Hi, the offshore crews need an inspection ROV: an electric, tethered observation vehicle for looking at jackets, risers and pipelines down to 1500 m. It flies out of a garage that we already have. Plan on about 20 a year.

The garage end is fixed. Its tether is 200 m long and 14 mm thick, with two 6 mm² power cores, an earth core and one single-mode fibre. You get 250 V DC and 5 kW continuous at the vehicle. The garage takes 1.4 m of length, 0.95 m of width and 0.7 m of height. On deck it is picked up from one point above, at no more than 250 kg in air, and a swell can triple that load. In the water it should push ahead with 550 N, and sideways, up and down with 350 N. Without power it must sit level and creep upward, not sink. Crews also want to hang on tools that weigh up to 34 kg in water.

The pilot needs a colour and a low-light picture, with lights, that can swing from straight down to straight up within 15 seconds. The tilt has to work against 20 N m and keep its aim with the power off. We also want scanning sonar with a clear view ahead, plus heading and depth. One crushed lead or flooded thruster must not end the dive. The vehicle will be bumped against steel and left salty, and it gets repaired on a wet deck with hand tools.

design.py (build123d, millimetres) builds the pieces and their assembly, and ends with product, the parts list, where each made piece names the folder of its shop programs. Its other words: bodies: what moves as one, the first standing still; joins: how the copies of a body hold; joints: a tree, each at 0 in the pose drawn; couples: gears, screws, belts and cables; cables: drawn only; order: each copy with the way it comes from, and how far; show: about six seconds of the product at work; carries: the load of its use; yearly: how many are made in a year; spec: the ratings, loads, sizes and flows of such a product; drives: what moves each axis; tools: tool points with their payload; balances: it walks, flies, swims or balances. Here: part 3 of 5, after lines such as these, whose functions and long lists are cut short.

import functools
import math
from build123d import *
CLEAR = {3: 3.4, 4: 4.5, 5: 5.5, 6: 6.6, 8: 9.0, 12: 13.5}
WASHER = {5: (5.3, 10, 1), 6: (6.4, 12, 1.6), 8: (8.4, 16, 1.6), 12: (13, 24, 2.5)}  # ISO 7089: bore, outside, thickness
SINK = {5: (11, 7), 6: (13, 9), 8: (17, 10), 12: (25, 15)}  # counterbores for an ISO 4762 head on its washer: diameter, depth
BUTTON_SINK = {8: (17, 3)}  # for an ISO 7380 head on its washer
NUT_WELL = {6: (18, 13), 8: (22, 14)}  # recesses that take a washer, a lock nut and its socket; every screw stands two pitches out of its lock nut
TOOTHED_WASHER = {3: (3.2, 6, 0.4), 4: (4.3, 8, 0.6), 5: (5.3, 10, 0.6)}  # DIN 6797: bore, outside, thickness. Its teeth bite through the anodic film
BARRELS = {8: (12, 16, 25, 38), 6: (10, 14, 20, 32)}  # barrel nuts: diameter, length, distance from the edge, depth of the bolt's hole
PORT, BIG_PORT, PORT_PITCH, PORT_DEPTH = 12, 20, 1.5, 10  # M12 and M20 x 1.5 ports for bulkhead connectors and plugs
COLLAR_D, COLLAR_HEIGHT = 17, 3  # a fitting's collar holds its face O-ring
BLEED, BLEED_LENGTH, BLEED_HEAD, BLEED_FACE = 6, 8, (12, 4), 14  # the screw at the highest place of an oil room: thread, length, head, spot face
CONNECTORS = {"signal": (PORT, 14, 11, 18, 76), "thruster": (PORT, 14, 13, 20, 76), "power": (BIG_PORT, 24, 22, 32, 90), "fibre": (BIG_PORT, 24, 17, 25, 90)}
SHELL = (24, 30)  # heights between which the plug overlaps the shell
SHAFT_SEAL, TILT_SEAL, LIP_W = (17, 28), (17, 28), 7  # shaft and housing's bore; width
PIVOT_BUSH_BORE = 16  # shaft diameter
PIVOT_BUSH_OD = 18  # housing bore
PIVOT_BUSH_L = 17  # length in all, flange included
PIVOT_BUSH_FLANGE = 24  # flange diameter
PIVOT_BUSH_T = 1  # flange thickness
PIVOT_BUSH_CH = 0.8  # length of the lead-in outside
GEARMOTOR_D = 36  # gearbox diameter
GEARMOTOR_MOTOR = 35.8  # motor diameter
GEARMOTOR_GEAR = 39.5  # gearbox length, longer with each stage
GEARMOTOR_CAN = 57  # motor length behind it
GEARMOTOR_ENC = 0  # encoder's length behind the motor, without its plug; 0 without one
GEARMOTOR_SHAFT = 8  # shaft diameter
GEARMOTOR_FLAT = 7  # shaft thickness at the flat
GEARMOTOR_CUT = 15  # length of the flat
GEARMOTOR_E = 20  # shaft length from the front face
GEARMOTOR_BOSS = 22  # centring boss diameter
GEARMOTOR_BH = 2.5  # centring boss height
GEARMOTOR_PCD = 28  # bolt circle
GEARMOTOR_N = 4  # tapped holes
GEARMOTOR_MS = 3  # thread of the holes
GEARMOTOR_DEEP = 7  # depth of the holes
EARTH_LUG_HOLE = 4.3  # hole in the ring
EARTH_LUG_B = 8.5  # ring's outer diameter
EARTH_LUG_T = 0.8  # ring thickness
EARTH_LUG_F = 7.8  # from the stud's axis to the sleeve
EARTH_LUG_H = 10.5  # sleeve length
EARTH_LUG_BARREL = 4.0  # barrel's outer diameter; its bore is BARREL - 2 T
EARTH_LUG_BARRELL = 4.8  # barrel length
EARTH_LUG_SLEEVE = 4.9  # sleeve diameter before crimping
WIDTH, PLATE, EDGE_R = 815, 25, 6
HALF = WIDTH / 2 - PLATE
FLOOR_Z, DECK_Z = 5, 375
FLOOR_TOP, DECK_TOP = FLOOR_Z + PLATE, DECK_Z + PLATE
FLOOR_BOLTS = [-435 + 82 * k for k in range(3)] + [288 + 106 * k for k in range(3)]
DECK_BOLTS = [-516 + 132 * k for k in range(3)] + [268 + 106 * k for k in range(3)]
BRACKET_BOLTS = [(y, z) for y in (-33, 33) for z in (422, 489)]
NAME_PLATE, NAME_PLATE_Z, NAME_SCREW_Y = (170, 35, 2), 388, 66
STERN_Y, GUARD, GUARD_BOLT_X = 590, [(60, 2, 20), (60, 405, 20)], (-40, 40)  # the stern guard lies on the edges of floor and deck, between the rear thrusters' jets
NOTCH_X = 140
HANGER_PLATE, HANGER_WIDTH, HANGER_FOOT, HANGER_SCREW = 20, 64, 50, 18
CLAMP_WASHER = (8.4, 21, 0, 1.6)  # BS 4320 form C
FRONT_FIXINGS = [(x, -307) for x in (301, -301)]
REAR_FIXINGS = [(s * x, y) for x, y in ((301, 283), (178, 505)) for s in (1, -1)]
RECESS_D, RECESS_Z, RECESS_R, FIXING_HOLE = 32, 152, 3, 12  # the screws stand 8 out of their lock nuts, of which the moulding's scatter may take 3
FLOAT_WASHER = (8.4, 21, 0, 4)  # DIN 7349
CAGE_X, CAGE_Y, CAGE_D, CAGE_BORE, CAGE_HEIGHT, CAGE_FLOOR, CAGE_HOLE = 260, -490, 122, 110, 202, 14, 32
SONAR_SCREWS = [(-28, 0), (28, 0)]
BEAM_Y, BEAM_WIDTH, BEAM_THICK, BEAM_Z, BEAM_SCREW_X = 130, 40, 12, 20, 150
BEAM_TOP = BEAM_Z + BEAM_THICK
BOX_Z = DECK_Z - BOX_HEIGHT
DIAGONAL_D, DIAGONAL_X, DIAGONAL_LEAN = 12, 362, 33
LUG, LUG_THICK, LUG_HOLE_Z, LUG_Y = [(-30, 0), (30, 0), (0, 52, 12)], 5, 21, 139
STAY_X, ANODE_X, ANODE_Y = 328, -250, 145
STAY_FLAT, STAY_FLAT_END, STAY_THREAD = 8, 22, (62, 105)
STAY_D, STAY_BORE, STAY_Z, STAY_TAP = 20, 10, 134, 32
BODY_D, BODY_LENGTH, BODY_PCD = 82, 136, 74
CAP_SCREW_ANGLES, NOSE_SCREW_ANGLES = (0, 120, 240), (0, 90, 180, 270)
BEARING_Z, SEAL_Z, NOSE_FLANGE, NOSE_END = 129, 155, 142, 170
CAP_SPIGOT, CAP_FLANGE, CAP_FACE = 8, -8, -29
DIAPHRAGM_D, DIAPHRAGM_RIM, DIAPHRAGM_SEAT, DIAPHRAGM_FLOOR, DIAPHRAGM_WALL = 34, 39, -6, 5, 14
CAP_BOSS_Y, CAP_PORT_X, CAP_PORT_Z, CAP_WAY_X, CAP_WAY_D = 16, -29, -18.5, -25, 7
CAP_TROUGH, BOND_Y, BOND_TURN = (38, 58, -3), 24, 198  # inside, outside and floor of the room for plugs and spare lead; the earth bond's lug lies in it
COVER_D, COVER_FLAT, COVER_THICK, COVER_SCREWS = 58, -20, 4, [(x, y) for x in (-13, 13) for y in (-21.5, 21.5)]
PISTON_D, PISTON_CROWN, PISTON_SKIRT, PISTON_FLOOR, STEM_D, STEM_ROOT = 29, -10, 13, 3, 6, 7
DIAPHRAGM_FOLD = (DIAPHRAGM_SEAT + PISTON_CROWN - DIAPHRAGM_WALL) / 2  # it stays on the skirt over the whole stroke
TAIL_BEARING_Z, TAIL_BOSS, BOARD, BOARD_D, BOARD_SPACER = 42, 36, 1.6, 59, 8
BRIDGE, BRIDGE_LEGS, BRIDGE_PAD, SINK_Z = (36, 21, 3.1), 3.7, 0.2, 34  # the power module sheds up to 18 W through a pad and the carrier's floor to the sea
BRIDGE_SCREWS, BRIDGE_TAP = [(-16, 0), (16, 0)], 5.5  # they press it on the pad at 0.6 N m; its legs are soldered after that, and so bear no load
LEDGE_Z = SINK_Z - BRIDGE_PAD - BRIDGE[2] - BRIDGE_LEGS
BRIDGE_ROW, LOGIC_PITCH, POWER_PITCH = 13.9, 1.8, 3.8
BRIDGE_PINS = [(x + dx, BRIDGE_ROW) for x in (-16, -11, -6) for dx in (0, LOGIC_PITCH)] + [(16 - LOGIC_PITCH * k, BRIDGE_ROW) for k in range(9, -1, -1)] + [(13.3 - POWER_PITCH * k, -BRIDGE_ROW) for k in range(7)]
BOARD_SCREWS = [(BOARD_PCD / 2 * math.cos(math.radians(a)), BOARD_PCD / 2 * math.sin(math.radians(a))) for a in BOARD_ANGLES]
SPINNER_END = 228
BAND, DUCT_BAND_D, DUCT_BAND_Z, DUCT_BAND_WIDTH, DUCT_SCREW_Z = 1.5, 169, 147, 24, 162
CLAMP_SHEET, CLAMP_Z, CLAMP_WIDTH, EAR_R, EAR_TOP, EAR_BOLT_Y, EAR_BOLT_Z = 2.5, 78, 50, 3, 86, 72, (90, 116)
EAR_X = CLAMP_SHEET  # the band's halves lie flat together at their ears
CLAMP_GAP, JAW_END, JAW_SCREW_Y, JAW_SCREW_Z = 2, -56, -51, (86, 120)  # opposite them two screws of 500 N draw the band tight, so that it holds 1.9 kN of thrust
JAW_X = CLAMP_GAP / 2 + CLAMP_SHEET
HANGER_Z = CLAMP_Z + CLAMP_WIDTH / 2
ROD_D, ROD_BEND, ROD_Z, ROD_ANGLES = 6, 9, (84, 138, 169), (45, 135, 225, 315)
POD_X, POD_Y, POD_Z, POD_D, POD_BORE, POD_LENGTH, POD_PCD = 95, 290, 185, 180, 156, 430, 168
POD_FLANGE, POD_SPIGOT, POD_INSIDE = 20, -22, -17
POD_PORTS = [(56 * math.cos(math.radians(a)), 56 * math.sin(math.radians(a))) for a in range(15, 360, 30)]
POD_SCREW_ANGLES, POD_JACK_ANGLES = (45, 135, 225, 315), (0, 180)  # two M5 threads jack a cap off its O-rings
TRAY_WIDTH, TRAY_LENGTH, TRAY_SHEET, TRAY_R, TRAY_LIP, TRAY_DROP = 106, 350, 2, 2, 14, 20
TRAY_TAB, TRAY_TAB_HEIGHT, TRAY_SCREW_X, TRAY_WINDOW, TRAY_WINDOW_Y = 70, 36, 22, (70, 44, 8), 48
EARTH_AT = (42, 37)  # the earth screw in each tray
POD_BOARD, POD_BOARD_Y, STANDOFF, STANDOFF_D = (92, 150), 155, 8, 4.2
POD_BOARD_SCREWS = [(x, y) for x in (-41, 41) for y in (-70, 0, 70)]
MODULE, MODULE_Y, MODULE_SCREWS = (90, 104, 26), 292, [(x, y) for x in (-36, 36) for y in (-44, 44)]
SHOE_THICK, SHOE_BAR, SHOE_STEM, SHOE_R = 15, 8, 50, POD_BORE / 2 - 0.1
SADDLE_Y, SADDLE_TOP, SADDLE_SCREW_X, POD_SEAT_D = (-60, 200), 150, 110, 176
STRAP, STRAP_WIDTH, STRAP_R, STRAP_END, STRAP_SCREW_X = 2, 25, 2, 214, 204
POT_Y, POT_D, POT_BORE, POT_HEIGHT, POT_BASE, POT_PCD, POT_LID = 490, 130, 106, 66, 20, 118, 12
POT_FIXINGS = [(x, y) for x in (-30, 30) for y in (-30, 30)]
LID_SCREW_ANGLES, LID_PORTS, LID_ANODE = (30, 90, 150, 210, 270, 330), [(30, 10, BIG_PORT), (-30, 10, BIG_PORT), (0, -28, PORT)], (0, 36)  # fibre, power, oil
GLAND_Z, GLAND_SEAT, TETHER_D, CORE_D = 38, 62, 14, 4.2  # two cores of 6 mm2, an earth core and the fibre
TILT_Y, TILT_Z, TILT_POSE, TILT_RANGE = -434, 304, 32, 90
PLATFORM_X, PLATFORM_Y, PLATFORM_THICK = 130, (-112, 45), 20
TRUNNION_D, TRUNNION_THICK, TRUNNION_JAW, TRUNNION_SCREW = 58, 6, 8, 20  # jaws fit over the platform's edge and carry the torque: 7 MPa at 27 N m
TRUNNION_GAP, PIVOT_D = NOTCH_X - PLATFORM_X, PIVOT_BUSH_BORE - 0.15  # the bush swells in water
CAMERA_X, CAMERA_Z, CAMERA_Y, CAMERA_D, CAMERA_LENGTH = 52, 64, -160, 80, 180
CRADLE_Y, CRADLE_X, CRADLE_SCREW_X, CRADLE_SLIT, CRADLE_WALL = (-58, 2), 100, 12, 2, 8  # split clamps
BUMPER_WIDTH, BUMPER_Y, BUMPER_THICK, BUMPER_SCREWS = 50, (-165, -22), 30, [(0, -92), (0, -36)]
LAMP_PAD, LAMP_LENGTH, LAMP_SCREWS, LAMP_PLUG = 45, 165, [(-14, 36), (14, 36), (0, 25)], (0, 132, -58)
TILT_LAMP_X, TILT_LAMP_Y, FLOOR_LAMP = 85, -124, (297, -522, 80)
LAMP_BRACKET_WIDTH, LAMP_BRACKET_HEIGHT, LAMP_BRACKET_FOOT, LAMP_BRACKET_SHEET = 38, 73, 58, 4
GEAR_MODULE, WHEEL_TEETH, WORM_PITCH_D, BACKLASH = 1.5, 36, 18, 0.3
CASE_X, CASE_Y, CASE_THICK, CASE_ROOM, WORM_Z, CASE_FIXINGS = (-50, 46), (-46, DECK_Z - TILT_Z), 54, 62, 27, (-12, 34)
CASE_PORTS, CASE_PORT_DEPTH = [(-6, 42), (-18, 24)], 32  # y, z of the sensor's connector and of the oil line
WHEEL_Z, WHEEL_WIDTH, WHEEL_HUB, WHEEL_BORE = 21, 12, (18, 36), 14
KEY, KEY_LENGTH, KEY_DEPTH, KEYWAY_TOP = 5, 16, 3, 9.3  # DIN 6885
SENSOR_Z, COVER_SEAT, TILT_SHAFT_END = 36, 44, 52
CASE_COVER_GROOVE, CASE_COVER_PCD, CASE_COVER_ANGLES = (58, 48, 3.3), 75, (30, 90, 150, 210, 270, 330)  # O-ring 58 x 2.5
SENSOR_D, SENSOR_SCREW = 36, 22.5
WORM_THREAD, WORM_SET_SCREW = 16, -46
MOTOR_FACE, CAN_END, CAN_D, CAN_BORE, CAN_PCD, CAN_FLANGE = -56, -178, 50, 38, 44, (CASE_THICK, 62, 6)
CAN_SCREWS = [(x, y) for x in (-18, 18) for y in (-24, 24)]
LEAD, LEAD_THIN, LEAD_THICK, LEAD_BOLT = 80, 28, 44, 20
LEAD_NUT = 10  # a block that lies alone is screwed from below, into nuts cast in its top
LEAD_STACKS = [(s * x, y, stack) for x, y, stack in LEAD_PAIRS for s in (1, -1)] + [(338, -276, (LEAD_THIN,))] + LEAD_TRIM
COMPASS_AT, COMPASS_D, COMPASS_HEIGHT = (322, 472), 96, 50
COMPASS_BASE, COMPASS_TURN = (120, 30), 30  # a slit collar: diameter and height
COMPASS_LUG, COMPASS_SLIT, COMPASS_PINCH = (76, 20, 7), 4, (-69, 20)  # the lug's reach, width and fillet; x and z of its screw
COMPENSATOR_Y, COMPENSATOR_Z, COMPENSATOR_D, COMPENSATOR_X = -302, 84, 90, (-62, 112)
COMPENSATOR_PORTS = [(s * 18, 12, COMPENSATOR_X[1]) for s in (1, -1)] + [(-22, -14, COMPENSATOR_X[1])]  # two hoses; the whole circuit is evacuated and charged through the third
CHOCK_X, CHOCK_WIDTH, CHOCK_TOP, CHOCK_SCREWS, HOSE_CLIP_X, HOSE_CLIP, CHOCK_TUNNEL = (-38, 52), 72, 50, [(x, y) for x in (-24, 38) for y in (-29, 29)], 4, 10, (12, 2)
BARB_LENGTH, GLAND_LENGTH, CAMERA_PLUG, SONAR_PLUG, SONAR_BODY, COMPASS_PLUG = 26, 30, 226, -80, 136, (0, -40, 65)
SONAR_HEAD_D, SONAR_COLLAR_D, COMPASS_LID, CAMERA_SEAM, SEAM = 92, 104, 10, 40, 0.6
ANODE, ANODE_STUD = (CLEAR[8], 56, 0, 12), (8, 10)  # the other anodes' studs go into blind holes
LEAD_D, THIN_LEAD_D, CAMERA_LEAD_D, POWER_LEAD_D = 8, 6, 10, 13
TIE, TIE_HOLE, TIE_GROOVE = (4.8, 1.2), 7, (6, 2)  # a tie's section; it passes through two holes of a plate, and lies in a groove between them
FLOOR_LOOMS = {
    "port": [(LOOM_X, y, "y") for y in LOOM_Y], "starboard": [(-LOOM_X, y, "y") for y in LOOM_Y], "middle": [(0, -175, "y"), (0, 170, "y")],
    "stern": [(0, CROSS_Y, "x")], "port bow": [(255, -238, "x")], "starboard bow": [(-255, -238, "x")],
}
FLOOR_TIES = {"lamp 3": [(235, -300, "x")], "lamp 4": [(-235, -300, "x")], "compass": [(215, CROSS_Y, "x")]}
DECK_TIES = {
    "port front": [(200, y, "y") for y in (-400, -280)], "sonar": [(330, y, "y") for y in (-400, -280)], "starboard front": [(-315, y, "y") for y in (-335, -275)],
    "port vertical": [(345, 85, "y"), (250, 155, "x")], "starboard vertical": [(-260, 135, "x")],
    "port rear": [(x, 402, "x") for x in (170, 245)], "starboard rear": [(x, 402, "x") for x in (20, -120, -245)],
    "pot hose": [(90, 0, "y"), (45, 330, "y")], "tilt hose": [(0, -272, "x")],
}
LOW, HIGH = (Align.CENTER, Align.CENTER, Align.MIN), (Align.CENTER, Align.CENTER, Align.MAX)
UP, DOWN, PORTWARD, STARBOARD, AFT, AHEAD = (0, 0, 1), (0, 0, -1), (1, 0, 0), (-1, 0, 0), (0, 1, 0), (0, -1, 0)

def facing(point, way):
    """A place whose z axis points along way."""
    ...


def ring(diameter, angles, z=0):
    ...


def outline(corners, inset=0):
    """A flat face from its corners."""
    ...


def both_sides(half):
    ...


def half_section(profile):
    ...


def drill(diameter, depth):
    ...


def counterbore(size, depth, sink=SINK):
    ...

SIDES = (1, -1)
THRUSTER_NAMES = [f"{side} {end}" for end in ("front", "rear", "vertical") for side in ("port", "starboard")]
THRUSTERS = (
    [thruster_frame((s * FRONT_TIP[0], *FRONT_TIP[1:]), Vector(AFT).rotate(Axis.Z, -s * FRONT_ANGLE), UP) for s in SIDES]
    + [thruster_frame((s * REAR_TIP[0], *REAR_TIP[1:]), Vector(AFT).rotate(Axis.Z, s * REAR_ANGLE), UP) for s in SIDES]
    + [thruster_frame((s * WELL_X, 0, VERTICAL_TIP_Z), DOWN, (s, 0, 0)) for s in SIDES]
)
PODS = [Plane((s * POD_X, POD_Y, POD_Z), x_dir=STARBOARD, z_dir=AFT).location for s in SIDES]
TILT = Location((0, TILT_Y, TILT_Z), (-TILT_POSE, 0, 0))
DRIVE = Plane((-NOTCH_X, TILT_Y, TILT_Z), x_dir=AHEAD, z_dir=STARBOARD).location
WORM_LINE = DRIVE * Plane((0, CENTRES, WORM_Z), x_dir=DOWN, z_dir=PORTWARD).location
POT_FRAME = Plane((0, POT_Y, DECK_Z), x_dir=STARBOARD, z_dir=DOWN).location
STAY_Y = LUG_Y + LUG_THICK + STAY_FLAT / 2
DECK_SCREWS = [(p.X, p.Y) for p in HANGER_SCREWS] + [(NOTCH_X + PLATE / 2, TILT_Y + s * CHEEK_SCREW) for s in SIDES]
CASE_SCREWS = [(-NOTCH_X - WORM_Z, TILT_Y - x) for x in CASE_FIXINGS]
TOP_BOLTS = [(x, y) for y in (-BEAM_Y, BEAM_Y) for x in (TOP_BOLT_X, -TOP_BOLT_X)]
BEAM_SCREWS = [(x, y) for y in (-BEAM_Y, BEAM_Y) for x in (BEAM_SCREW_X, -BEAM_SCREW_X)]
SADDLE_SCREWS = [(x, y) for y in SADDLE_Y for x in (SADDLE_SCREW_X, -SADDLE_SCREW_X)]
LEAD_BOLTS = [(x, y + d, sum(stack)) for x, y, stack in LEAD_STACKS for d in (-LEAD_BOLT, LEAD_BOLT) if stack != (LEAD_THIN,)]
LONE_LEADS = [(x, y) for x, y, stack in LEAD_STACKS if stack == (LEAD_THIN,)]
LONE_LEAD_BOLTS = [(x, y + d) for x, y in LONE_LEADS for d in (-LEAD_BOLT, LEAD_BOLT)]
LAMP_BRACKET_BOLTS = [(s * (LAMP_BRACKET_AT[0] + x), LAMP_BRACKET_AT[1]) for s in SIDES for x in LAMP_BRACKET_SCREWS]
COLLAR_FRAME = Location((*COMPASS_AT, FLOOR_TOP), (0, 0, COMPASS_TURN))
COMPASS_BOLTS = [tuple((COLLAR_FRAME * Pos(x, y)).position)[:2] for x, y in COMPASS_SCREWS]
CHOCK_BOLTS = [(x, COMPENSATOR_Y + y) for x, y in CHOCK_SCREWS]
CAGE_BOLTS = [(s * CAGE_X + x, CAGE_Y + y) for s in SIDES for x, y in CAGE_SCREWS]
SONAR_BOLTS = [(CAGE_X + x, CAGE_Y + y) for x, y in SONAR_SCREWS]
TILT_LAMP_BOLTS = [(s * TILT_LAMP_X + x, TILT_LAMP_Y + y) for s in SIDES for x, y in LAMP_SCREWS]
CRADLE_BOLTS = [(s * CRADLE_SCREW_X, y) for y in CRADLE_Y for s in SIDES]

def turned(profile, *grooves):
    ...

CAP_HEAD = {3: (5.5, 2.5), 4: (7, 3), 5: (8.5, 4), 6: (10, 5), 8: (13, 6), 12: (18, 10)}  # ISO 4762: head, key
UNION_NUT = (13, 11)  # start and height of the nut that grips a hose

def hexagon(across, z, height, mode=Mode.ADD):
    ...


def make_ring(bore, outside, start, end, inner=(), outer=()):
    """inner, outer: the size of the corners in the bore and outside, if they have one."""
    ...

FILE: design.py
def make_diaphragm():
    """Its fold rolls between the piston and the sleeve."""
    crown, skirt, wall, rim, sheet = PISTON_CROWN, PISTON_D + 0.2, DIAPHRAGM_D - 0.2, DIAPHRAGM_RIM - 0.2, 0.6
    sea_side = [(0, crown), (skirt, crown, 1.5), (skirt, DIAPHRAGM_FOLD, 1.1), (wall, DIAPHRAGM_FOLD, 1.1), (wall, DIAPHRAGM_SEAT - 1), (rim, DIAPHRAGM_SEAT - 1)]
    oil_side = [(rim, DIAPHRAGM_SEAT), (wall - 2 * sheet, DIAPHRAGM_SEAT, 0.6), (wall - 2 * sheet, DIAPHRAGM_FOLD + sheet, 0.5), (skirt + 2 * sheet, DIAPHRAGM_FOLD + sheet, 0.5), (skirt + 2 * sheet, crown + sheet, 2), (0, crown + sheet)]
    return turned(sea_side + oil_side)


def port_fitting(head, across=14, height=6, thread=PORT, bore=0, nut=None):
    """Whatever screws into a port: the seat is z = 0. head is the profile above the hexagon."""
    collar = max(COLLAR_D, 1.17 * across)
    with BuildPart() as fitting:
        revolve(half_section([(0, -PORT_DEPTH), (thread, -PORT_DEPTH), (thread, 0), (collar, 0), (collar, COLLAR_HEIGHT), (head[0][0], COLLAR_HEIGHT), *head, (0, head[-1][1])]))
        hexagon(across, COLLAR_HEIGHT, height)
        if nut:
            hexagon(across, *nut)
        if bore:
            Cylinder(bore / 2, 2 * head[-1][1], mode=Mode.SUBTRACT)
    return fitting.part

def make_bulkhead(kind):
    port, across, shell, _, _ = CONNECTORS[kind]
    return port_fitting([(shell, SHELL[1])], across, thread=port)


def make_lead_plug(kind):
    _, _, shell, plug, length = CONNECTORS[kind]
    return turned([(shell, SHELL[0]), (plug, SHELL[0], 1), (plug, length - 20, 4), (plug / 2 + 1, length), (0, length), (0, SHELL[1]), (shell, SHELL[1])])


def make_port_plug():
    with BuildPart() as plug:
        revolve(half_section([(0, -PORT_DEPTH), (PORT, -PORT_DEPTH), (PORT, 0), (COLLAR_D, 0), (COLLAR_D, COLLAR_HEIGHT, -0.5), (0, COLLAR_HEIGHT)]))
        hexagon(6, -4, 4 + COLLAR_HEIGHT, Mode.SUBTRACT)
    return plug.part


def make_fill_valve():
    """The probe of the filling pump presses its poppet open."""
    with BuildPart() as valve:
        add(make_port_plug())
        with Locations((0, 0, -4)):
            Cylinder(1.25, 3, align=LOW)
    return valve.part


def make_fill_coupling():
    return port_fitting([(12, 11), (15, 11, -0.5), (15, 20, -1)])


def make_bleed_screw():
    head, height = BLEED_HEAD
    with BuildPart() as screw:
        revolve(half_section([(0, -BLEED_LENGTH), (BLEED, -BLEED_LENGTH), (BLEED, 0), (head, 0), (head, height, 1.5), (0, height)]))
        hexagon(4, 1, height, Mode.SUBTRACT)
    return screw.part


def make_hose_fitting():
    return port_fitting([(12, BARB_LENGTH, -1)], bore=4, nut=UNION_NUT)


def make_depth_sensor():
    return port_fitting([(22, 42, -2)], across=24, height=8)


def make_plug_anode():
    size, length = ANODE_STUD
    with BuildPart() as anode:
        revolve(half_section([(0, -length), (size, -length), (size, 0), (34, 0), (34, 26, 5), (0, 26)]))
        with Locations((0, 0, 14)), GridLocations(40, 0, 2, 1):
            Box(10, 34, 12, align=LOW, mode=Mode.SUBTRACT)  # spanner flats
    return anode.part


def make_tether_gland():
    return port_fitting([(23, 24, 3), (19, GLAND_LENGTH)], across=24, height=11, thread=BIG_PORT, bore=TETHER_D)


def make_board_spacer():
    with BuildPart() as spacer:
        hexagon(5.5, 0, BOARD_SPACER)
        Cylinder(1.5, 6, align=HIGH)
        with Locations((0, 0, BOARD_SPACER)):
            drill(3, 6)
    return spacer.part


def bridge_outline():
    """The power module's case, with a slot for a screw in each end."""
    with BuildSketch(mode=Mode.PRIVATE) as case:
        Rectangle(*BRIDGE[:2])
        for x, y in BRIDGE_SCREWS:
            SlotCenterPoint((2 * x, y), (x, y), CLEAR[3], mode=Mode.SUBTRACT)
    return case.face()


def make_power_module():
    """Drawn under its board, as far as the board."""
    case = Pos(0, 0, -BRIDGE_LEGS) * bridge_outline()
    with BuildPart() as module:
        extrude(case, BRIDGE[2], dir=DOWN)
        for x, y in BRIDGE_PINS:
            side, foot = math.copysign(1, y), -BRIDGE_LEGS - 1.5
            leg = [(BRIDGE[1] / 2 - 1, foot), (BRIDGE_ROW + 0.2, foot), (BRIDGE_ROW + 0.2, 0), (BRIDGE_ROW - 0.2, 0), (BRIDGE_ROW - 0.2, foot + 0.4), (BRIDGE[1] / 2 - 1, foot + 0.4)]
            extrude(Plane.YZ.offset(x) * outline([(side * u, v) for u, v in leg]), 0.65 if y > 0 else 1, both=True)
    return module.part


def make_module_pad():
    """Drawn as squeezed."""
    face = Pos(0, 0, SINK_Z) * bridge_outline()
    with BuildPart() as pad:
        extrude(face, BRIDGE_PAD, dir=DOWN)
    return pad.part


def make_module():
    with BuildPart() as module:
        Box(*MODULE, align=LOW)
        chamfer(module.edges().filter_by(Axis.Y).group_by(Axis.Z)[-1], 4)
        with Locations(*[facing((x, y, 0), DOWN) for x, y in MODULE_SCREWS]):
            drill(4, 8)
    return module.part


def make_lip_seal(shaft, bore):
    r, h, w = shaft / 2, (bore - shaft) / 2, LIP_W  # h is the room between shaft and housing
    ring = [(0.93, 0), (1, 0.1), (1, 0.9), (0.93, 1), (0.76, 1), (0.72, 0.95), (0.72, 0.28)]
    # the lip touches the shaft at 0.72 of the width: steep (45 deg) on the oil side, shallow (25 deg) on the air side
    lip = [(0.3, 0.28), (0.25, 0.42), (0.3, 0.56), (0.3, 0.76), (0.36, 0.8), (0.36, 0.88), (0.3, 0.95), (0.23, 0.95), (0, 0.72), (0.205, 0.28), (0.22, 0)]
    with BuildPart() as seal:
        with BuildSketch(Plane.XZ):
            with BuildLine():
                Polyline(*[(r + a * h, b * w) for a, b in ring], *[(r + a * w, b * w) for a, b in lip], close=True)
            make_face()
            with Locations((r + 0.34 * w, 0.66 * w)):
                Circle(0.07 * w)  # the garter spring, in its groove, a little to the air side of the edge
        revolve(axis=Axis.Z)
    return seal.part


def make_pivot_bush_bush():
    with BuildPart() as bush:
        with Locations((0, 0, PIVOT_BUSH_T - PIVOT_BUSH_L)):
            Cylinder(PIVOT_BUSH_OD / 2, PIVOT_BUSH_L, align=(Align.CENTER, Align.CENTER, Align.MIN))
        chamfer(bush.edges().filter_by(GeomType.CIRCLE).sort_by(Axis.Z)[0], PIVOT_BUSH_CH, PIVOT_BUSH_CH * math.tan(math.radians(30)), reference=bush.faces().filter_by(GeomType.CYLINDER)[0])
        Cylinder(PIVOT_BUSH_FLANGE / 2, PIVOT_BUSH_T, align=(Align.CENTER, Align.CENTER, Align.MIN))
        Cylinder(PIVOT_BUSH_BORE / 2, 3 * PIVOT_BUSH_L, mode=Mode.SUBTRACT)
        rims = bush.edges().filter_by(GeomType.CIRCLE)
        chamfer(rims.group_by(Axis.Z)[-1].sort_by(SortBy.RADIUS)[0], 0.3 * PIVOT_BUSH_T)
        fillet(rims.group_by(Axis.Z)[-1].sort_by(SortBy.RADIUS)[-1], 0.2 * PIVOT_BUSH_T)
    return bush.part


def make_gearmotor_gearbox():
    with BuildPart() as box:
        with Locations((0, 0, -GEARMOTOR_GEAR / 2)):
            Cylinder(GEARMOTOR_D / 2, GEARMOTOR_GEAR)
        chamfer(box.edges(), 0.4)
        with BuildSketch(Plane.XY.offset(-GEARMOTOR_DEEP - 1), Plane.XY.offset(2 - GEARMOTOR_GEAR)):
            Circle(GEARMOTOR_D / 2)
            Circle(GEARMOTOR_D / 2 - 0.4, mode=Mode.SUBTRACT)
        extrude(amount=0.5, mode=Mode.SUBTRACT)  # joints of front cover, ring gear and motor flange
        with Locations((0, 0, GEARMOTOR_BH / 2)):
            Cylinder(GEARMOTOR_BOSS / 2, GEARMOTOR_BH)
        with PolarLocations(GEARMOTOR_PCD / 2, GEARMOTOR_N, 45):
            Cylinder(GEARMOTOR_MS / 2, 2 * GEARMOTOR_DEEP, mode=Mode.SUBTRACT)
        Cylinder(GEARMOTOR_SHAFT / 2 + 0.1, 2 * GEARMOTOR_DEEP, mode=Mode.SUBTRACT)
    return box.part


def make_gearmotor_motor():
    end = -GEARMOTOR_GEAR - GEARMOTOR_CAN
    with BuildPart() as motor:
        with Locations((0, 0, end + GEARMOTOR_CAN / 2)):
            Cylinder(GEARMOTOR_MOTOR / 2, GEARMOTOR_CAN)
        fillet(motor.edges().group_by(Axis.Z)[0], GEARMOTOR_MOTOR * 0.03)
        with Locations((0, 0, end + GEARMOTOR_CAN * 0.45)):
            Cylinder(GEARMOTOR_MOTOR / 2 + 0.08, GEARMOTOR_CAN * 0.6)  # flux ring rolled round the can
        if GEARMOTOR_ENC:
            with Locations((0, 0, end - GEARMOTOR_ENC / 2)):
                Cylinder(GEARMOTOR_MOTOR * 0.45, GEARMOTOR_ENC)  # encoder under its cap
            with Locations((0, -GEARMOTOR_MOTOR * 0.2, end - GEARMOTOR_ENC - 2)):
                Box(15, 5, 5)  # six-way plug
            with Locations((0, -GEARMOTOR_MOTOR * 0.2, end - GEARMOTOR_ENC - 3)):
                Box(13, 3.6, 4, mode=Mode.SUBTRACT)
        else:
            with Locations((0, 0, end - 1)):
                Cylinder(GEARMOTOR_MOTOR * 0.16, 2)  # rear bearing
            with Locations((GEARMOTOR_MOTOR * 0.33, 0, end - 2.5), (-GEARMOTOR_MOTOR * 0.33, 0, end - 2.5)):
                Box(0.5, GEARMOTOR_MOTOR * 0.09, 7)  # terminals
    return motor.part


def make_gearmotor_shaft():
    with BuildPart() as shaft:
        with Locations((0, 0, (GEARMOTOR_E - GEARMOTOR_DEEP) / 2)):
            Cylinder(GEARMOTOR_SHAFT / 2, GEARMOTOR_E + GEARMOTOR_DEEP)
        chamfer(shaft.edges().group_by(Axis.Z)[-1], 0.4)
        with Locations((GEARMOTOR_FLAT, 0, GEARMOTOR_E - GEARMOTOR_CUT / 2)):
            Box(GEARMOTOR_SHAFT, GEARMOTOR_SHAFT, GEARMOTOR_CUT, mode=Mode.SUBTRACT)  # the flat
    return shaft.part


def make_sensor_case():
    with BuildPart() as case:
        add(make_ring(21, SENSOR_D, SENSOR_Z + 1, COVER_SEAT))
        with BuildSketch(Plane.XY.offset(COVER_SEAT)):
            SlotCenterToCenter(2 * SENSOR_SCREW, 8, rotation=90)
            Circle(SENSOR_D / 2 - 1, mode=Mode.SUBTRACT)
            with GridLocations(0, 2 * SENSOR_SCREW, 1, 2):
                Circle(CLEAR[3] / 2, mode=Mode.SUBTRACT)
        extrude(amount=-2)
    return case.part


def make_sensor_rotor():
    with BuildPart() as rotor:
        add(make_ring(WHEEL_BORE + 0.05, 20.4, SENSOR_Z, COVER_SEAT))
        with Locations((WHEEL_BORE / 2, 0, SENSOR_Z)):
            Box(1.8, KEY, COVER_SEAT - SENSOR_Z, align=LOW)  # its tab
    return rotor.part


def make_key():
    with BuildPart() as key:
        with BuildSketch(Plane((WHEEL_BORE / 2 - KEY_DEPTH, 0, WORM_Z), x_dir=UP, z_dir=PORTWARD)):
            SlotOverall(KEY_LENGTH, KEY)
        extrude(amount=KEY)
    return key.part


def seam(diameter, z):
    """The line between two parts of a round body, as corners of its profile."""
    return [(diameter, z - SEAM), (diameter - 2 * SEAM, z), (diameter, z + SEAM)]


def screw_head(size):
    Cylinder(CAP_HEAD[size][0] / 2, size, align=LOW)
    with Locations((0, 0, size)):
        drill(CAP_HEAD[size][1], size / 2)


def make_camera(scalloped):
    """It looks along -z from z = 0."""
    joint = [] if scalloped else seam(CAMERA_D, CAMERA_SEAM)
    with BuildPart() as camera:
        revolve(half_section([(72, 0), (86, 0, 2), (86, 14, -1), (83, 15), (86, 16), (86, 28, -1), (CAMERA_D, 28), *joint, (CAMERA_D, CAMERA_LENGTH, 4), (22, CAMERA_LENGTH), (22, CAMERA_LENGTH + 30, 3), (11, CAMERA_PLUG), (0, CAMERA_PLUG), (0, 30), (75, 30), (75, 26), (72, 26)]))
        if scalloped:
            with PolarLocations(48, 10):
                Cylinder(7.5, 13, align=LOW, mode=Mode.SUBTRACT)
            with Locations(facing((0, -42, 21), AHEAD)):
                screw_head(3)  # locks the ring
    return camera.part


def make_camera_bezel():
    return turned([(66, 3), (72, 3), (72, 26), (75, 26), (75, 30), (48, 30), (48, 28), (44, 28), (44, 26), (54, 20), (58, 20), (58, 12), (66, 9), (69, 9), (69, 4), (66, 4)])


def make_camera_lens():
    return turned([(0, 13), (16, 13, 8), (26, 17), (34, 17), (34, 20), (44, 20), (44, 28), (48, 28), (48, 30), (0, 30)])


def make_camera_window():
    return turned([(0, 4), (69, 4), (69, 9), (0, 9)])


def make_lamp():
    """It shines along -y from y = 0; its pad is on top and its connector below."""
    fins = [(d, z + dz) for z in range(92, 150, 12) for d, dz in ((68, 0), (62, 0), (62, 4), (68, 4))]
    with BuildPart() as lamp:
        revolve(Rot(-90, 0, 0) * half_section([(66, 0), (80, 0, 4), *seam(80, 10), (80, 62, 3), (68, 70), *fins, (68, LAMP_LENGTH, 8), (0, LAMP_LENGTH), (0, 10), (70, 10), (70, 6), (66, 6)]), Axis.Y)
        with Locations((0, 34, LAMP_PAD)):
            Box(40, 36, 14, align=HIGH)
        with BuildSketch(Plane.XZ.offset(-44)):
            with Locations((0, LAMP_PLUG[2] + 14)):
                SlotCenterToCenter(28, 30, rotation=90)
        extrude(amount=-32)
        with BuildSketch(Plane.XZ.offset(-68)):  # the joint of the connector's cover
            with Locations((0, LAMP_PLUG[2] + 14)):
                SlotCenterToCenter(28, 32, rotation=90)
                SlotCenterToCenter(28, 30 - 2 * SEAM, rotation=90, mode=Mode.SUBTRACT)
            Circle(41, mode=Mode.SUBTRACT)
        extrude(amount=SEAM, mode=Mode.SUBTRACT)
        with Locations(*[facing((s * 11, 76, LAMP_PLUG[2] + 14), AFT) for s in SIDES]):
            screw_head(4)
        with Locations(facing(LAMP_PLUG, AFT)):
            Cone(10, 5, 14, align=HIGH)
            with Locations((0, 0, -14)):
                Cylinder(10, 18, align=HIGH)
        with Locations(facing((0, LAMP_PLUG[1] - 32, LAMP_PLUG[2]), AFT)):
            Cylinder(6, 26, align=HIGH)
        with Locations(*[(x, y, LAMP_PAD) for x, y in LAMP_SCREWS]):
            drill(5, 9)
    return lamp.part


def make_lamp_sleeve():
    with BuildPart() as sleeve:
        add(turned([(12, -56), (19, -56, -1), (19, -46), (21, -46), *seam(21, -41), *seam(21, -37), (21, -32, -1), (12, -32)]))
        hexagon(19.5, -55, 8)
        Cylinder(6, 60, align=HIGH, mode=Mode.SUBTRACT)
    return sleeve.part


def make_lamp_lens():
    return turned([(0, 1), (50, 2, 60), (66, 4), (66, 6), (70, 6), (70, 10), (0, 10)])


def make_sonar():
    """It stands on z = 0."""
    with BuildPart() as sonar:
        revolve(half_section([(0, SONAR_PLUG), (10, SONAR_PLUG), (20, SONAR_PLUG + 16, 3), (20, 0), (78, 0, -1), (78, SONAR_BODY - 13), (SONAR_COLLAR_D, SONAR_BODY - 13), (SONAR_COLLAR_D, SONAR_BODY, -2), (0, SONAR_BODY)]))
        with Locations((0, 0, SONAR_BODY)), PolarLocations(SONAR_COLLAR_D / 2 - 2, 10):
            drill(7, 6)  # recesses of the collar's screws
        with Locations(*[facing((x, y, 0), DOWN) for x, y in SONAR_SCREWS]):
            drill(6, 14)
    return sonar.part


def make_sonar_head():
    return turned([(0, SONAR_BODY), (SONAR_HEAD_D, SONAR_BODY), (SONAR_HEAD_D, SONAR_BODY + 41, 6), (30, SONAR_BODY + 45), (28, SONAR_BODY + 47), (0, SONAR_BODY + 47)])


def make_compass():
    """z counts from the top of its collar."""
    with BuildPart() as compass:
        revolve(half_section([(0, -COMPASS_BASE[1]), (COMPASS_D, -COMPASS_BASE[1], -1), *seam(COMPASS_D, COMPASS_HEIGHT - COMPASS_LID), (COMPASS_D, COMPASS_HEIGHT, 2), (0, COMPASS_HEIGHT)]))
        with Locations(*ring(COMPASS_D - 16, (60, 180, 300), COMPASS_HEIGHT - 2)):
            screw_head(4)
        with Locations((COMPASS_D / 2, 0, COMPASS_HEIGHT - COMPASS_LID)):
            Box(6, 20, 3, mode=Mode.SUBTRACT)  # a slot to lever the lid off
        with Locations((0, 26, COMPASS_HEIGHT)):
            Box(28, 18, 30, align=LOW)
        with Locations(facing(COMPASS_PLUG, AHEAD)):
            Cone(11, 5, 18, align=HIGH)
            with Locations((0, 0, -18)):
                Cylinder(11, 42, align=HIGH)
    return compass.part


def make_compensator():
    start, end = COMPENSATOR_X
    with BuildPart() as compensator:
        revolve(half_section([(0, start), (COMPENSATOR_D, start, 8), (COMPENSATOR_D, 56), (102, 56, 2), (102, 78, 2), (84, 78), (84, end, 4), (0, end)]))
        with Locations(*COMPENSATOR_PORTS):
            drill(PORT, PORT_DEPTH + 3)
    return compensator.part


def make_hose_clip():
    """As it lies round the compensator and under its chock."""
    foot, half = FLOOR_TOP + CHOCK_TUNNEL[1] - COMPENSATOR_Z, CHOCK_WIDTH / 2
    with BuildPart() as clip:
        for grow, mode in ((0.7, Mode.ADD), (0, Mode.SUBTRACT)):
            radius, corner = COMPENSATOR_D / 2 + grow, Vector(half + grow, foot - grow)
            touch = Vector(radius, 0).rotate(Axis.Z, math.degrees(math.atan2(corner.Y, corner.X) + math.acos(radius / corner.length)))
            with BuildSketch() as loop:
                Circle(radius)
                add(outline(both_sides([(corner.X, corner.Y), (touch.X, touch.Y)])))
            extrude(amount=HOSE_CLIP / 2, both=True, mode=mode)
        with Locations((0, COMPENSATOR_D / 2 + 0.3)):
            Box(18, 8, HOSE_CLIP, align=(Align.CENTER, Align.MIN, Align.CENTER))  # the worm's housing
    return clip.part


def make_earth_lug_terminal():
    with BuildPart() as terminal:
        with BuildSketch():
            Circle(EARTH_LUG_B / 2)
            with Locations((EARTH_LUG_F / 2 - 0.1, 0)):
                Rectangle(EARTH_LUG_F - 0.2, 0.85 * EARTH_LUG_BARREL)  # the neck, which runs into the barrel
            Circle(EARTH_LUG_HOLE / 2, mode=Mode.SUBTRACT)
        extrude(amount=EARTH_LUG_T)
        with BuildSketch(Plane.YZ.offset(EARTH_LUG_F - 0.8)):
            with Locations((0, EARTH_LUG_BARREL / 2)):
                Circle(EARTH_LUG_BARREL / 2)
                Circle(EARTH_LUG_BARREL / 2 - EARTH_LUG_T, mode=Mode.SUBTRACT)
        extrude(amount=EARTH_LUG_BARRELL)
    return terminal.part


def make_earth_lug_sleeve():
    with BuildPart() as sleeve:
        with BuildSketch(Plane.YZ.offset(EARTH_LUG_F)):
            with Locations((0, EARTH_LUG_BARREL / 2)):
                Circle(EARTH_LUG_SLEEVE / 2)
                Circle(EARTH_LUG_BARREL / 2 + 0.03, mode=Mode.SUBTRACT)
        extrude(amount=EARTH_LUG_H)
        fillet(sleeve.edges().filter_by(GeomType.CIRCLE).group_by(Axis.X)[-1].sort_by(SortBy.RADIUS)[-1], 0.2)
    return sleeve.part


def make_cable_tie(leads):
    """Drawn tight round a diagonal and its leads, with its tail cut off."""
    width, thick = TIE
    with BuildPart() as tie:
        for grow, mode in ((thick, Mode.ADD), (0.02, Mode.SUBTRACT)):
            with BuildSketch():
                bundle = [(Vector(), DIAGONAL_D / 2 + grow)] + [(Vector(spot), LEAD_D / 2 + grow) for spot in leads]
                corners = []
                for (a, ra), (b, rb) in zip(bundle, bundle[1:] + bundle[:1]):
                    normal = (b - a).normalized().rotate(Axis.Z, math.degrees(math.acos((ra - rb) / (b - a).length)))
                    corners += [a + normal * ra, b + normal * rb]
                    with Locations(a):
                        Circle(ra)
                add(outline([(c.X, c.Y) for c in corners]))
            extrude(amount=width / 2, both=True, mode=mode)
        with Locations((leads[0][0] + math.copysign((LEAD_D + thick + 5) / 2, leads[0][0]), leads[0][1])):
            Box(5, 8, 8)
    return tie.part


def make_plate_tie(across, high):
    """Drawn tight round leads that lie on y = 0, and through the plate under them."""
    (width, thick), groove_floor = TIE, TIE_GROOVE[1] - PLATE
    with BuildPart() as tie:
        for grow, mode in ((thick, Mode.ADD), (0.02, Mode.SUBTRACT)):
            extrude(outline(both_sides([(across / 2 + grow, groove_floor - grow), (across / 2 + grow, high + grow, 3 + grow)])), width / 2, both=True, mode=mode)
        with Locations((0, high + thick / 2 + 2.5)):
            Box(8, 5, 8)
    return tie.part


def make_lead_block(height):
    with BuildPart() as block:
        Box(LEAD, LEAD, height, align=LOW)
        chamfer(block.edges(), 1)
        with Locations(*[(0, s * LEAD_BOLT, height) for s in SIDES]):
            counterbore(8, height)
    return block.part


def make_tapped_lead():
    with BuildPart() as block:
        Box(LEAD, LEAD, LEAD_THIN, align=LOW)
        chamfer(block.edges(), 1)
        with Locations(*[facing((0, s * LEAD_BOLT, 0), DOWN) for s in SIDES]):
            drill(8, LEAD_THIN)  # M8
            drill(CLEAR[8], LEAD_THIN - LEAD_NUT)
    return block.part


# The place of every copy

def on(frames, *spots):
    """Each spot on each frame."""
    return [frame * (spot if isinstance(spot, Location) else Pos(*spot)) for frame in frames for spot in spots or [(0, 0, 0)]]


def upright(points, z):
    return [Pos(p[0], p[1], z) for p in points]


def inverted(points, z):
    return [facing((p[0], p[1], z), DOWN) for p in points]


def barrel(frame, mouth, inward, face, size=8):
    return frame * Plane(Vector(mouth) + Vector(inward) * BARRELS[size][2], x_dir=inward, z_dir=face).location


def seat(size, sink=SINK):
    """How deep a head or nut bears in its recess, on its washer."""
    return sink[size][1] - WASHER[size][2]


def flat(origin, x, z):
    return Plane(origin, x_dir=x, z_dir=z).location


def tie_places(ties, z, away):
    """For each name, its ties on the face of a plate; a tie's z runs along its leads."""
    ways = {"x": Vector(PORTWARD), "y": Vector(AFT)}
    return {name: [flat((x, y, z), Vector(away).cross(ways[axis]), ways[axis]) for x, y, axis in places] for name, places in ties.items()}


def on_diagonal(side, y, z):
    return Location((side * (DIAGONAL_X - (z - BEAM_TOP) * math.tan(math.radians(DIAGONAL_LEAN))), y, z), (0, -side * DIAGONAL_LEAN, 0)) * Rot(0, 0, 180 * (y > 0 > side))


HERE, OVER = Location(), Rot(0, 180, 0)
HANGERS = on(THRUSTERS[:4], flat((-EAR_X, 0, HANGER_Z), UP, STARBOARD))
SADDLES = [flat((0, y + PLATE / 2, 0), PORTWARD, AHEAD) for y in SADDLE_Y]
CHEEK_FRAME = flat((NOTCH_X, TILT_Y, TILT_Z), AFT, PORTWARD)
CAPS = on(PODS, HERE, Pos(0, 0, -POD_LENGTH) * OVER)  # port aft, port front, starboard aft, starboard front
POWER_BOARDS = on(THRUSTERS, Pos(0, 0, LEDGE_Z) * OVER)
BOND_LUG = Location((0, BOND_Y, CAP_TROUGH[2] + TOOTHED_WASHER[4][2]), (0, 0, BOND_TURN))
TRAYS = on(PODS, flat((0, -TRAY_DROP, POD_INSIDE), PORTWARD, AFT))
WHEEL_FRAME = DRIVE * Rot(0, 0, TILT_POSE)
WORM_FRAME = WORM_LINE * Rot(0, 0, 270 + WHEEL_TEETH * ((TILT_POSE - 90) % (360 / WHEEL_TEETH)))
PIVOT_FRAME = TILT * flat((PLATFORM_X, 0, 0), AFT, PORTWARD)
CAMERAS = on([TILT], *[flat((s * CAMERA_X, CAMERA_Y, CAMERA_Z), STARBOARD, AFT) for s in SIDES])
LAMPS = on([TILT], *[(s * TILT_LAMP_X, TILT_LAMP_Y, -PLATFORM_THICK / 2 - LAMP_PAD) for s in SIDES]) + [Location((s * FLOOR_LAMP[0], *FLOOR_LAMP[1:]), (0, -s * 90, 0)) for s in SIDES]
LUGS = [flat((x, s * (y + LUG_THICK), BEAM_TOP), (s, 0, 0), (0, -s, 0)) for x, y, s in [(d * STAY_X, LUG_Y, s) for s in SIDES for d in SIDES] + [(ANODE_X, ANODE_Y, -1)]]
LOOMS, SINGLE_TIES = tie_places(FLOOR_LOOMS, FLOOR_TOP, UP), tie_places(FLOOR_TIES, FLOOR_TOP, UP) | tie_places(DECK_TIES, DECK_Z, DOWN)
STAY_PIN_Z = BEAM_TOP + LUG_HOLE_Z
SONAR_FRAME = Pos(CAGE_X, CAGE_Y, DECK_TOP + CAGE_FLOOR)
COMPASS_FRAME = Pos(*COMPASS_AT, FLOOR_TOP + COMPASS_BASE[1])
COMPENSATOR_FRAME = flat((0, COMPENSATOR_Y, COMPENSATOR_Z), AFT, PORTWARD)
LEAD_BLOCKS = [(Pos(x, y, FLOOR_TOP + sum(stack[:k])), h) for x, y, stack in LEAD_STACKS if (x, y) not in LONE_LEADS for k, h in enumerate(stack)]
LEAD_SCREWS = lambda height: upright([b for b in LEAD_BOLTS if b[2] == height], FLOOR_TOP + height - seat(8))
EAR_FACES = [[on([frame], *[facing((x, EAR_BOLT_Y, z), way) for z in EAR_BOLT_Z]) for x, way in ((-EAR_X - HANGER_PLATE - CLAMP_WASHER[3], STARBOARD), (EAR_X, PORTWARD))] for frame in THRUSTERS]
TURNED_BOLTS = 1  # beside the tilt case, the starboard front thruster's bolts go in from outboard
GROOVE = lambda sizes: (0, 0, sizes[1] + sizes[2] / 2)

# Ports. A thruster's lead leaves on the side given here, and the fill valve is in the other
LEAD_SIDE = (1, -1, -1, -1, 1, 1)
THRUSTER_PORT = lambda k, side: THRUSTERS[k] * facing((CAP_PORT_X, side * CAP_BOSS_Y, CAP_PORT_Z), (0, side, 0))
CAP_PORTS = [on([pod], *[(x, y, POD_FLANGE) for x, y in POD_PORTS + [(0, 0)]]) for pod in PODS]
POT_PORTS = on([POT_FRAME], *[(x, y, POT_HEIGHT + POT_LID) for x, y, _ in LID_PORTS])
DRIVE_PORTS = on([DRIVE], *[facing((CASE_X[0], y, z), STARBOARD) for y, z in CASE_PORTS])
POD_FITTINGS = [  # round each aft cap, and in its middle; the first plug of each is the port for the vacuum test
    ("link out", "plug", "to starboard rear", "to port rear", "to port vertical", "to port front", "to lamp 3", "to lamp 1", "to lamp 2", "to lamp 4", "to starboard vertical", "to starboard front", "power in"),
    ("plug", "plug", "depth sensor", "plug", "plug", "link in", "to sonar", "to compass", "to camera 1", "to camera 2", "to tilt motor", "to tilt sensor", "fibre in"),
]
ON_PODS = [(name, port) for names, ports in zip(POD_FITTINGS, CAP_PORTS) for name, port in zip(names, ports)]
SOCKETS = {
    **{name: THRUSTER_PORT(k, LEAD_SIDE[k]) for k, name in enumerate(THRUSTER_NAMES)},
    **{name: port for name, port in ON_PODS if name not in ("plug", "depth sensor")},
    "fibre out": POT_PORTS[0], "power out": POT_PORTS[1], "tilt sensor": DRIVE_PORTS[0], "tilt motor": WORM_LINE * facing((0, 0, CAN_END - 8), DOWN),
}
KIND = {name: "thruster" if name.removeprefix("to ") in THRUSTER_NAMES else name.split()[0] if name.split()[0] in CONNECTORS else "signal" for name in SOCKETS}
CONNECTOR_PARTS = {"signal": ("Bulkhead", "Lead plug"), "thruster": ("Thruster bulkhead", "Thruster plug"), "power": ("Power bulkhead", "Power plug"), "fibre": ("Fibre bulkhead", "Fibre plug")}
OF_KIND = {kind: [name for name in SOCKETS if KIND[name] == kind] for kind in CONNECTORS}

SCREWS = {  # standard, size, length, places
    "Frame screw": ("ISO4762", 8, 50, [facing((s * (WIDTH / 2 - seat(8)), y, z + PLATE / 2), (s, 0, 0)) for s in SIDES for z, row in ((FLOOR_Z, FLOOR_BOLTS), (DECK_Z, DECK_BOLTS)) for y in row]),
    "Guard screw": ("ISO4762", 8, 50, [facing((x, STERN_Y + PLATE - seat(8), z + PLATE / 2), AFT) for x in GUARD_BOLT_X for z in (FLOOR_Z, DECK_Z)]),
    "Beam end screw": ("ISO4762", 6, 30, [facing((s * (WIDTH / 2 - seat(6)), y, BEAM_Z + BEAM_THICK / 2), (s, 0, 0)) for s in SIDES for y in (-BEAM_Y, BEAM_Y)]),
    "Bracket screw": ("ISO4762", 6, 55, [facing((s * (WIDTH / 2 - seat(6)), y, z), (s, 0, 0)) for s in SIDES for y, z in BRACKET_BOLTS]),
    "Name plate screw": ("ISO7380", 5, 12, [facing((s * (WIDTH / 2 + NAME_PLATE[2]), d * NAME_SCREW_Y, NAME_PLATE_Z), (s, 0, 0)) for s in SIDES for d in SIDES]),
    "Beam screw": ("ISO7380", 8, 25, inverted(BEAM_SCREWS, FLOOR_Z + seat(8, BUTTON_SINK))),
    "Top beam screw": ("ISO4762", 8, 60, upright(TOP_BOLTS, DECK_TOP - seat(8))),
    "Hanger screw": ("ISO4762", 8, 50, upright(DECK_SCREWS, DECK_TOP - seat(8))),
    "Tilt case screw": ("ISO4762", 8, 30, upright(CASE_SCREWS, DECK_TOP - seat(8))),
    "Stay screw": ("ISO4762", 12, 35, upright([(s * STAY_X, STAY_Y) for s in SIDES], DECK_TOP - seat(12))),
    "Lug screw": ("ISO4762", 8, 30, [facing((s * STAY_X, STAY_Y + STAY_FLAT / 2, STAY_PIN_Z), AFT) for s in SIDES] + [facing((ANODE_X, -ANODE_Y - LUG_THICK - ANODE[3], STAY_PIN_Z), AHEAD)]),
    "Float screw": ("ISO4762", 8, 200, upright(FRONT_FIXINGS + REAR_FIXINGS, DECK_TOP + RECESS_Z + FLOAT_WASHER[3])),
    "Cage screw": ("ISO4762", 6, 40, inverted(CAGE_BOLTS, DECK_Z - WASHER[6][2])),
    "Sonar screw": ("ISO4762", 6, 50, inverted(SONAR_BOLTS, DECK_Z - WASHER[6][2])),
    "Pot screw": ("ISO4762", 6, 30, upright([(x, POT_Y + y) for x, y in POT_FIXINGS], DECK_TOP - seat(6))),
    "Lid screw": ("ISO4762", 4, 20, on([POT_FRAME], *ring(POT_PCD, LID_SCREW_ANGLES, POT_HEIGHT + POT_LID))),
    "Saddle screw": ("ISO4762", 8, 50, inverted(SADDLE_SCREWS, FLOOR_Z + seat(8))),
    "Strap screw": ("ISO4762", 6, 20, upright([(s * STRAP_SCREW_X, y) for y in SADDLE_Y for s in SIDES], SADDLE_TOP + STRAP)),
    "Pod screw": ("ISO4762", 5, 30, on(CAPS, *ring(POD_PCD, POD_SCREW_ANGLES, POD_FLANGE))),

    "Tray screw": ("ISO4762", 5, 12, on(PODS, *inverted([(s * TRAY_SCREW_X, 0) for s in SIDES], POD_INSIDE - TRAY_SHEET))),
    "Pod board screw": ("ISO4762", 3, 6, on(TRAYS, *[(x, POD_BOARD_Y + y, STANDOFF - TRAY_SHEET + BOARD) for x, y in POD_BOARD_SCREWS])),
    "Module screw": ("ISO4762", 4, 16, on(TRAYS, *inverted([(x, MODULE_Y + y) for x, y in MODULE_SCREWS], -TRAY_SHEET - SHOE_BAR))),
    "Earth screw": ("ISO4762", 4, 10, on(TRAYS, *inverted([EARTH_AT], -TRAY_SHEET))),
    "Short lead screw": ("ISO4762", 8, 60, inverted(LONE_LEAD_BOLTS, FLOOR_Z + seat(8))),
    "Stern lead screw": ("ISO4762", 8, 60, LEAD_SCREWS(LEAD_THICK)),
    "Middle lead screw": ("ISO4762", 8, 90, LEAD_SCREWS(LEAD_THIN + LEAD_THICK)),
    "Long lead screw": ("ISO4762", 8, 120, LEAD_SCREWS(2 * LEAD_THIN + LEAD_THICK)),
    "Compass screw": ("ISO4762", 6, 30, inverted(COMPASS_BOLTS, FLOOR_Z + seat(6))),
    "Collar screw": ("ISO4762", 4, 20, on([COLLAR_FRAME], facing((COMPASS_PINCH[0], -COMPASS_LUG[1] / 2, COMPASS_PINCH[1]), AHEAD))),
    "Chock screw": ("ISO4762", 6, 30, inverted(CHOCK_BOLTS, FLOOR_Z + seat(6))),
    "Lamp foot screw": ("ISO4762", 6, 30, upright(LAMP_BRACKET_BOLTS, FLOOR_TOP + LAMP_BRACKET_SHEET)),
    "Floor lamp screw": ("ISO4762", 5, 12, on(LAMPS[2:], *upright(LAMP_SCREWS, LAMP_PAD + LAMP_BRACKET_SHEET))),
    "Tilt lamp screw": ("ISO4762", 5, 20, on([TILT], *upright(TILT_LAMP_BOLTS, PLATFORM_THICK / 2 - seat(5)))),
    "Cradle screw": ("ISO4762", 5, 30, on([TILT], *inverted(CRADLE_BOLTS, seat(5) - PLATFORM_THICK / 2))),
    "Camera clamp screw": ("ISO4762", 6, 60, on([TILT], *[(0, y, CAMERA_Z + CAMERA_D / 2 + CRADLE_WALL - SINK[6][1]) for y in CRADLE_Y])),
    "Bumper screw": ("ISO4762", 6, 50, on([TILT], *upright(BUMPER_SCREWS, PLATFORM_THICK / 2 + WASHER[6][2]))),
    "Trunnion screw": ("ISO10642", 6, 35, on([PIVOT_FRAME, WHEEL_FRAME * Pos(0, 0, -TRUNNION_GAP)], *[(s * TRUNNION_SCREW, 0, TRUNNION_THICK) for s in SIDES])),
    "Tilt cover screw": ("ISO7380", 4, 12, on([DRIVE], *ring(CASE_COVER_PCD, CASE_COVER_ANGLES, CASE_THICK + 5))),
    "Sensor screw": ("ISO4762", 3, 8, on([DRIVE], *inverted([(0, s * SENSOR_SCREW) for s in SIDES], COVER_SEAT - 2))),
    "Can screw": ("ISO4762", 4, 14, on([WORM_LINE], *inverted(CAN_SCREWS, MOTOR_FACE))),
    "Can plug screw": ("ISO4762", 3, 14, on([WORM_LINE], *inverted(ring(CAN_PCD, CAP_SCREW_ANGLES), CAN_END - 8))),
    "Gearmotor screw": ("ISO4762", 3, 8, on([WORM_LINE], *ring(GEARMOTOR_PCD, ROD_ANGLES, MOTOR_FACE + 3))),
    "Worm set screw": ("ISO4026", 4, 5, on([WORM_FRAME], facing((8, 0, WORM_SET_SCREW), PORTWARD))),
    "Nose screw": ("ISO4762", 4, 14, on(THRUSTERS, *ring(BODY_PCD, NOSE_SCREW_ANGLES, NOSE_FLANGE))),
    "End cap screw": ("ISO4762", 4, 16, on(THRUSTERS, *inverted(ring(BODY_PCD, CAP_SCREW_ANGLES), CAP_FLANGE))),
    "Cover screw": ("ISO4762", 3, 10, on(THRUSTERS, *inverted(COVER_SCREWS, CAP_FACE - COVER_THICK))),
    "Thruster board screw": ("ISO4762", 3, 6, on(THRUSTERS, *inverted(BOARD_SCREWS, LEDGE_Z - 2 * BOARD - BOARD_SPACER))),
    "Bridge screw": ("ISO7380", 3, 8, on(THRUSTERS, *inverted(BRIDGE_SCREWS, LEDGE_Z + BRIDGE_LEGS))),
    "Bond screw": ("ISO4762", 4, 8, on(THRUSTERS, BOND_LUG * Pos(0, 0, EARTH_LUG_T))),
    "Spinner screw": ("ISO4762", 5, 20, on(THRUSTERS, (0, 0, SPINNER_END - 8))),
    "Duct screw": ("ISO7380", 4, 10, on(THRUSTERS, *[facing((0, s * (DUCT_BAND_D / 2 + BAND), DUCT_SCREW_Z), (0, s, 0)) for s in SIDES])),
    "Jaw screw": ("ISO4762", 4, 14, on(THRUSTERS, *[facing((-JAW_X, JAW_SCREW_Y, z), STARBOARD) for z in JAW_SCREW_Z])),
    "Clamp bolt": ("ISO4017", 8, 40, [place for k, faces in enumerate(EAR_FACES) for place in faces[k == TURNED_BOLTS]]),
}
NUTS = {  # size, places
    "Clamp nut": (8, [place for k, faces in enumerate(EAR_FACES) for place in faces[k != TURNED_BOLTS]]),
    "Jaw nut": (4, on(THRUSTERS, *[facing((JAW_X, JAW_SCREW_Y, z), PORTWARD) for z in JAW_SCREW_Z])),
    "Top beam nut": (8, inverted(TOP_BOLTS, BOX_Z)),
    "Lug nut": (8, [facing((s * STAY_X, LUG_Y, STAY_PIN_Z), AHEAD) for s in SIDES] + [facing((ANODE_X, -ANODE_Y, STAY_PIN_Z), AFT)]),
    "Float nut": (8, inverted(FRONT_FIXINGS + REAR_FIXINGS, DECK_Z - WASHER[8][2])),
    "Lead nut": (8, inverted(LEAD_BOLTS, FLOOR_Z + seat(8, NUT_WELL))),
    "Bracket nut": (6, [facing((s * (HALF - PLATE - WASHER[6][2]), y, z), (-s, 0, 0)) for s in SIDES for y, z in BRACKET_BOLTS]),
    "Lamp foot nut": (6, inverted(LAMP_BRACKET_BOLTS, FLOOR_Z + seat(6, NUT_WELL))),
    "Bumper nut": (6, on([TILT], *inverted(BUMPER_SCREWS, seat(6, NUT_WELL) - PLATFORM_THICK / 2 - BUMPER_THICK))),
    "Earth nut": (4, on(TRAYS, (*EARTH_AT, EARTH_LUG_T))),
    "Stay nut": (12, inverted([(s * STAY_X, STAY_Y) for s in SIDES], STAY_Z)),
}
FASTENERS = {name: (entry[1], entry[-1]) for name, entry in SCREWS.items()} | NUTS
ON_WASHERS = [  # heads and nuts that bear on polypropylene or lead
    *[f"{name} screw" for name in ("Frame", "Guard", "Beam end", "Bracket", "Beam", "Top beam", "Hanger", "Tilt case", "Stay", "Cage", "Sonar", "Pot", "Saddle", "Compass", "Chock")],
    *[f"{name} screw" for name in ("Short lead", "Stern lead", "Middle lead", "Long lead", "Tilt lamp", "Cradle", "Bumper")],
    "Lead nut", "Bracket nut", "Lamp foot nut", "Bumper nut",
]
WASHERS = {  # by size: the copy that each lies under, and its place
    size: {f"{name}-{k}": place * Pos(0, 0, -thick) for name in ON_WASHERS if FASTENERS[name][0] == size for k, place in enumerate(FASTENERS[name][1], 1)}
    for size, (_, _, thick) in WASHER.items()
}
BONDED = {  # joints between anodised parts, and the screws in each: the first stands on a toothed washer, and carries earth and anode current across
    "End cap screw": len(CAP_SCREW_ANGLES), "Nose screw": len(NOSE_SCREW_ANGLES), "Cover screw": len(COVER_SCREWS), "Pod screw": len(POD_SCREW_ANGLES),
    "Lid screw": len(LID_SCREW_ANGLES), "Tilt cover screw": len(CASE_COVER_ANGLES), "Can screw": len(CAN_SCREWS), "Can plug screw": len(CAP_SCREW_ANGLES),
}
TOOTHED_WASHERS = {size: {} for size in TOOTHED_WASHER}
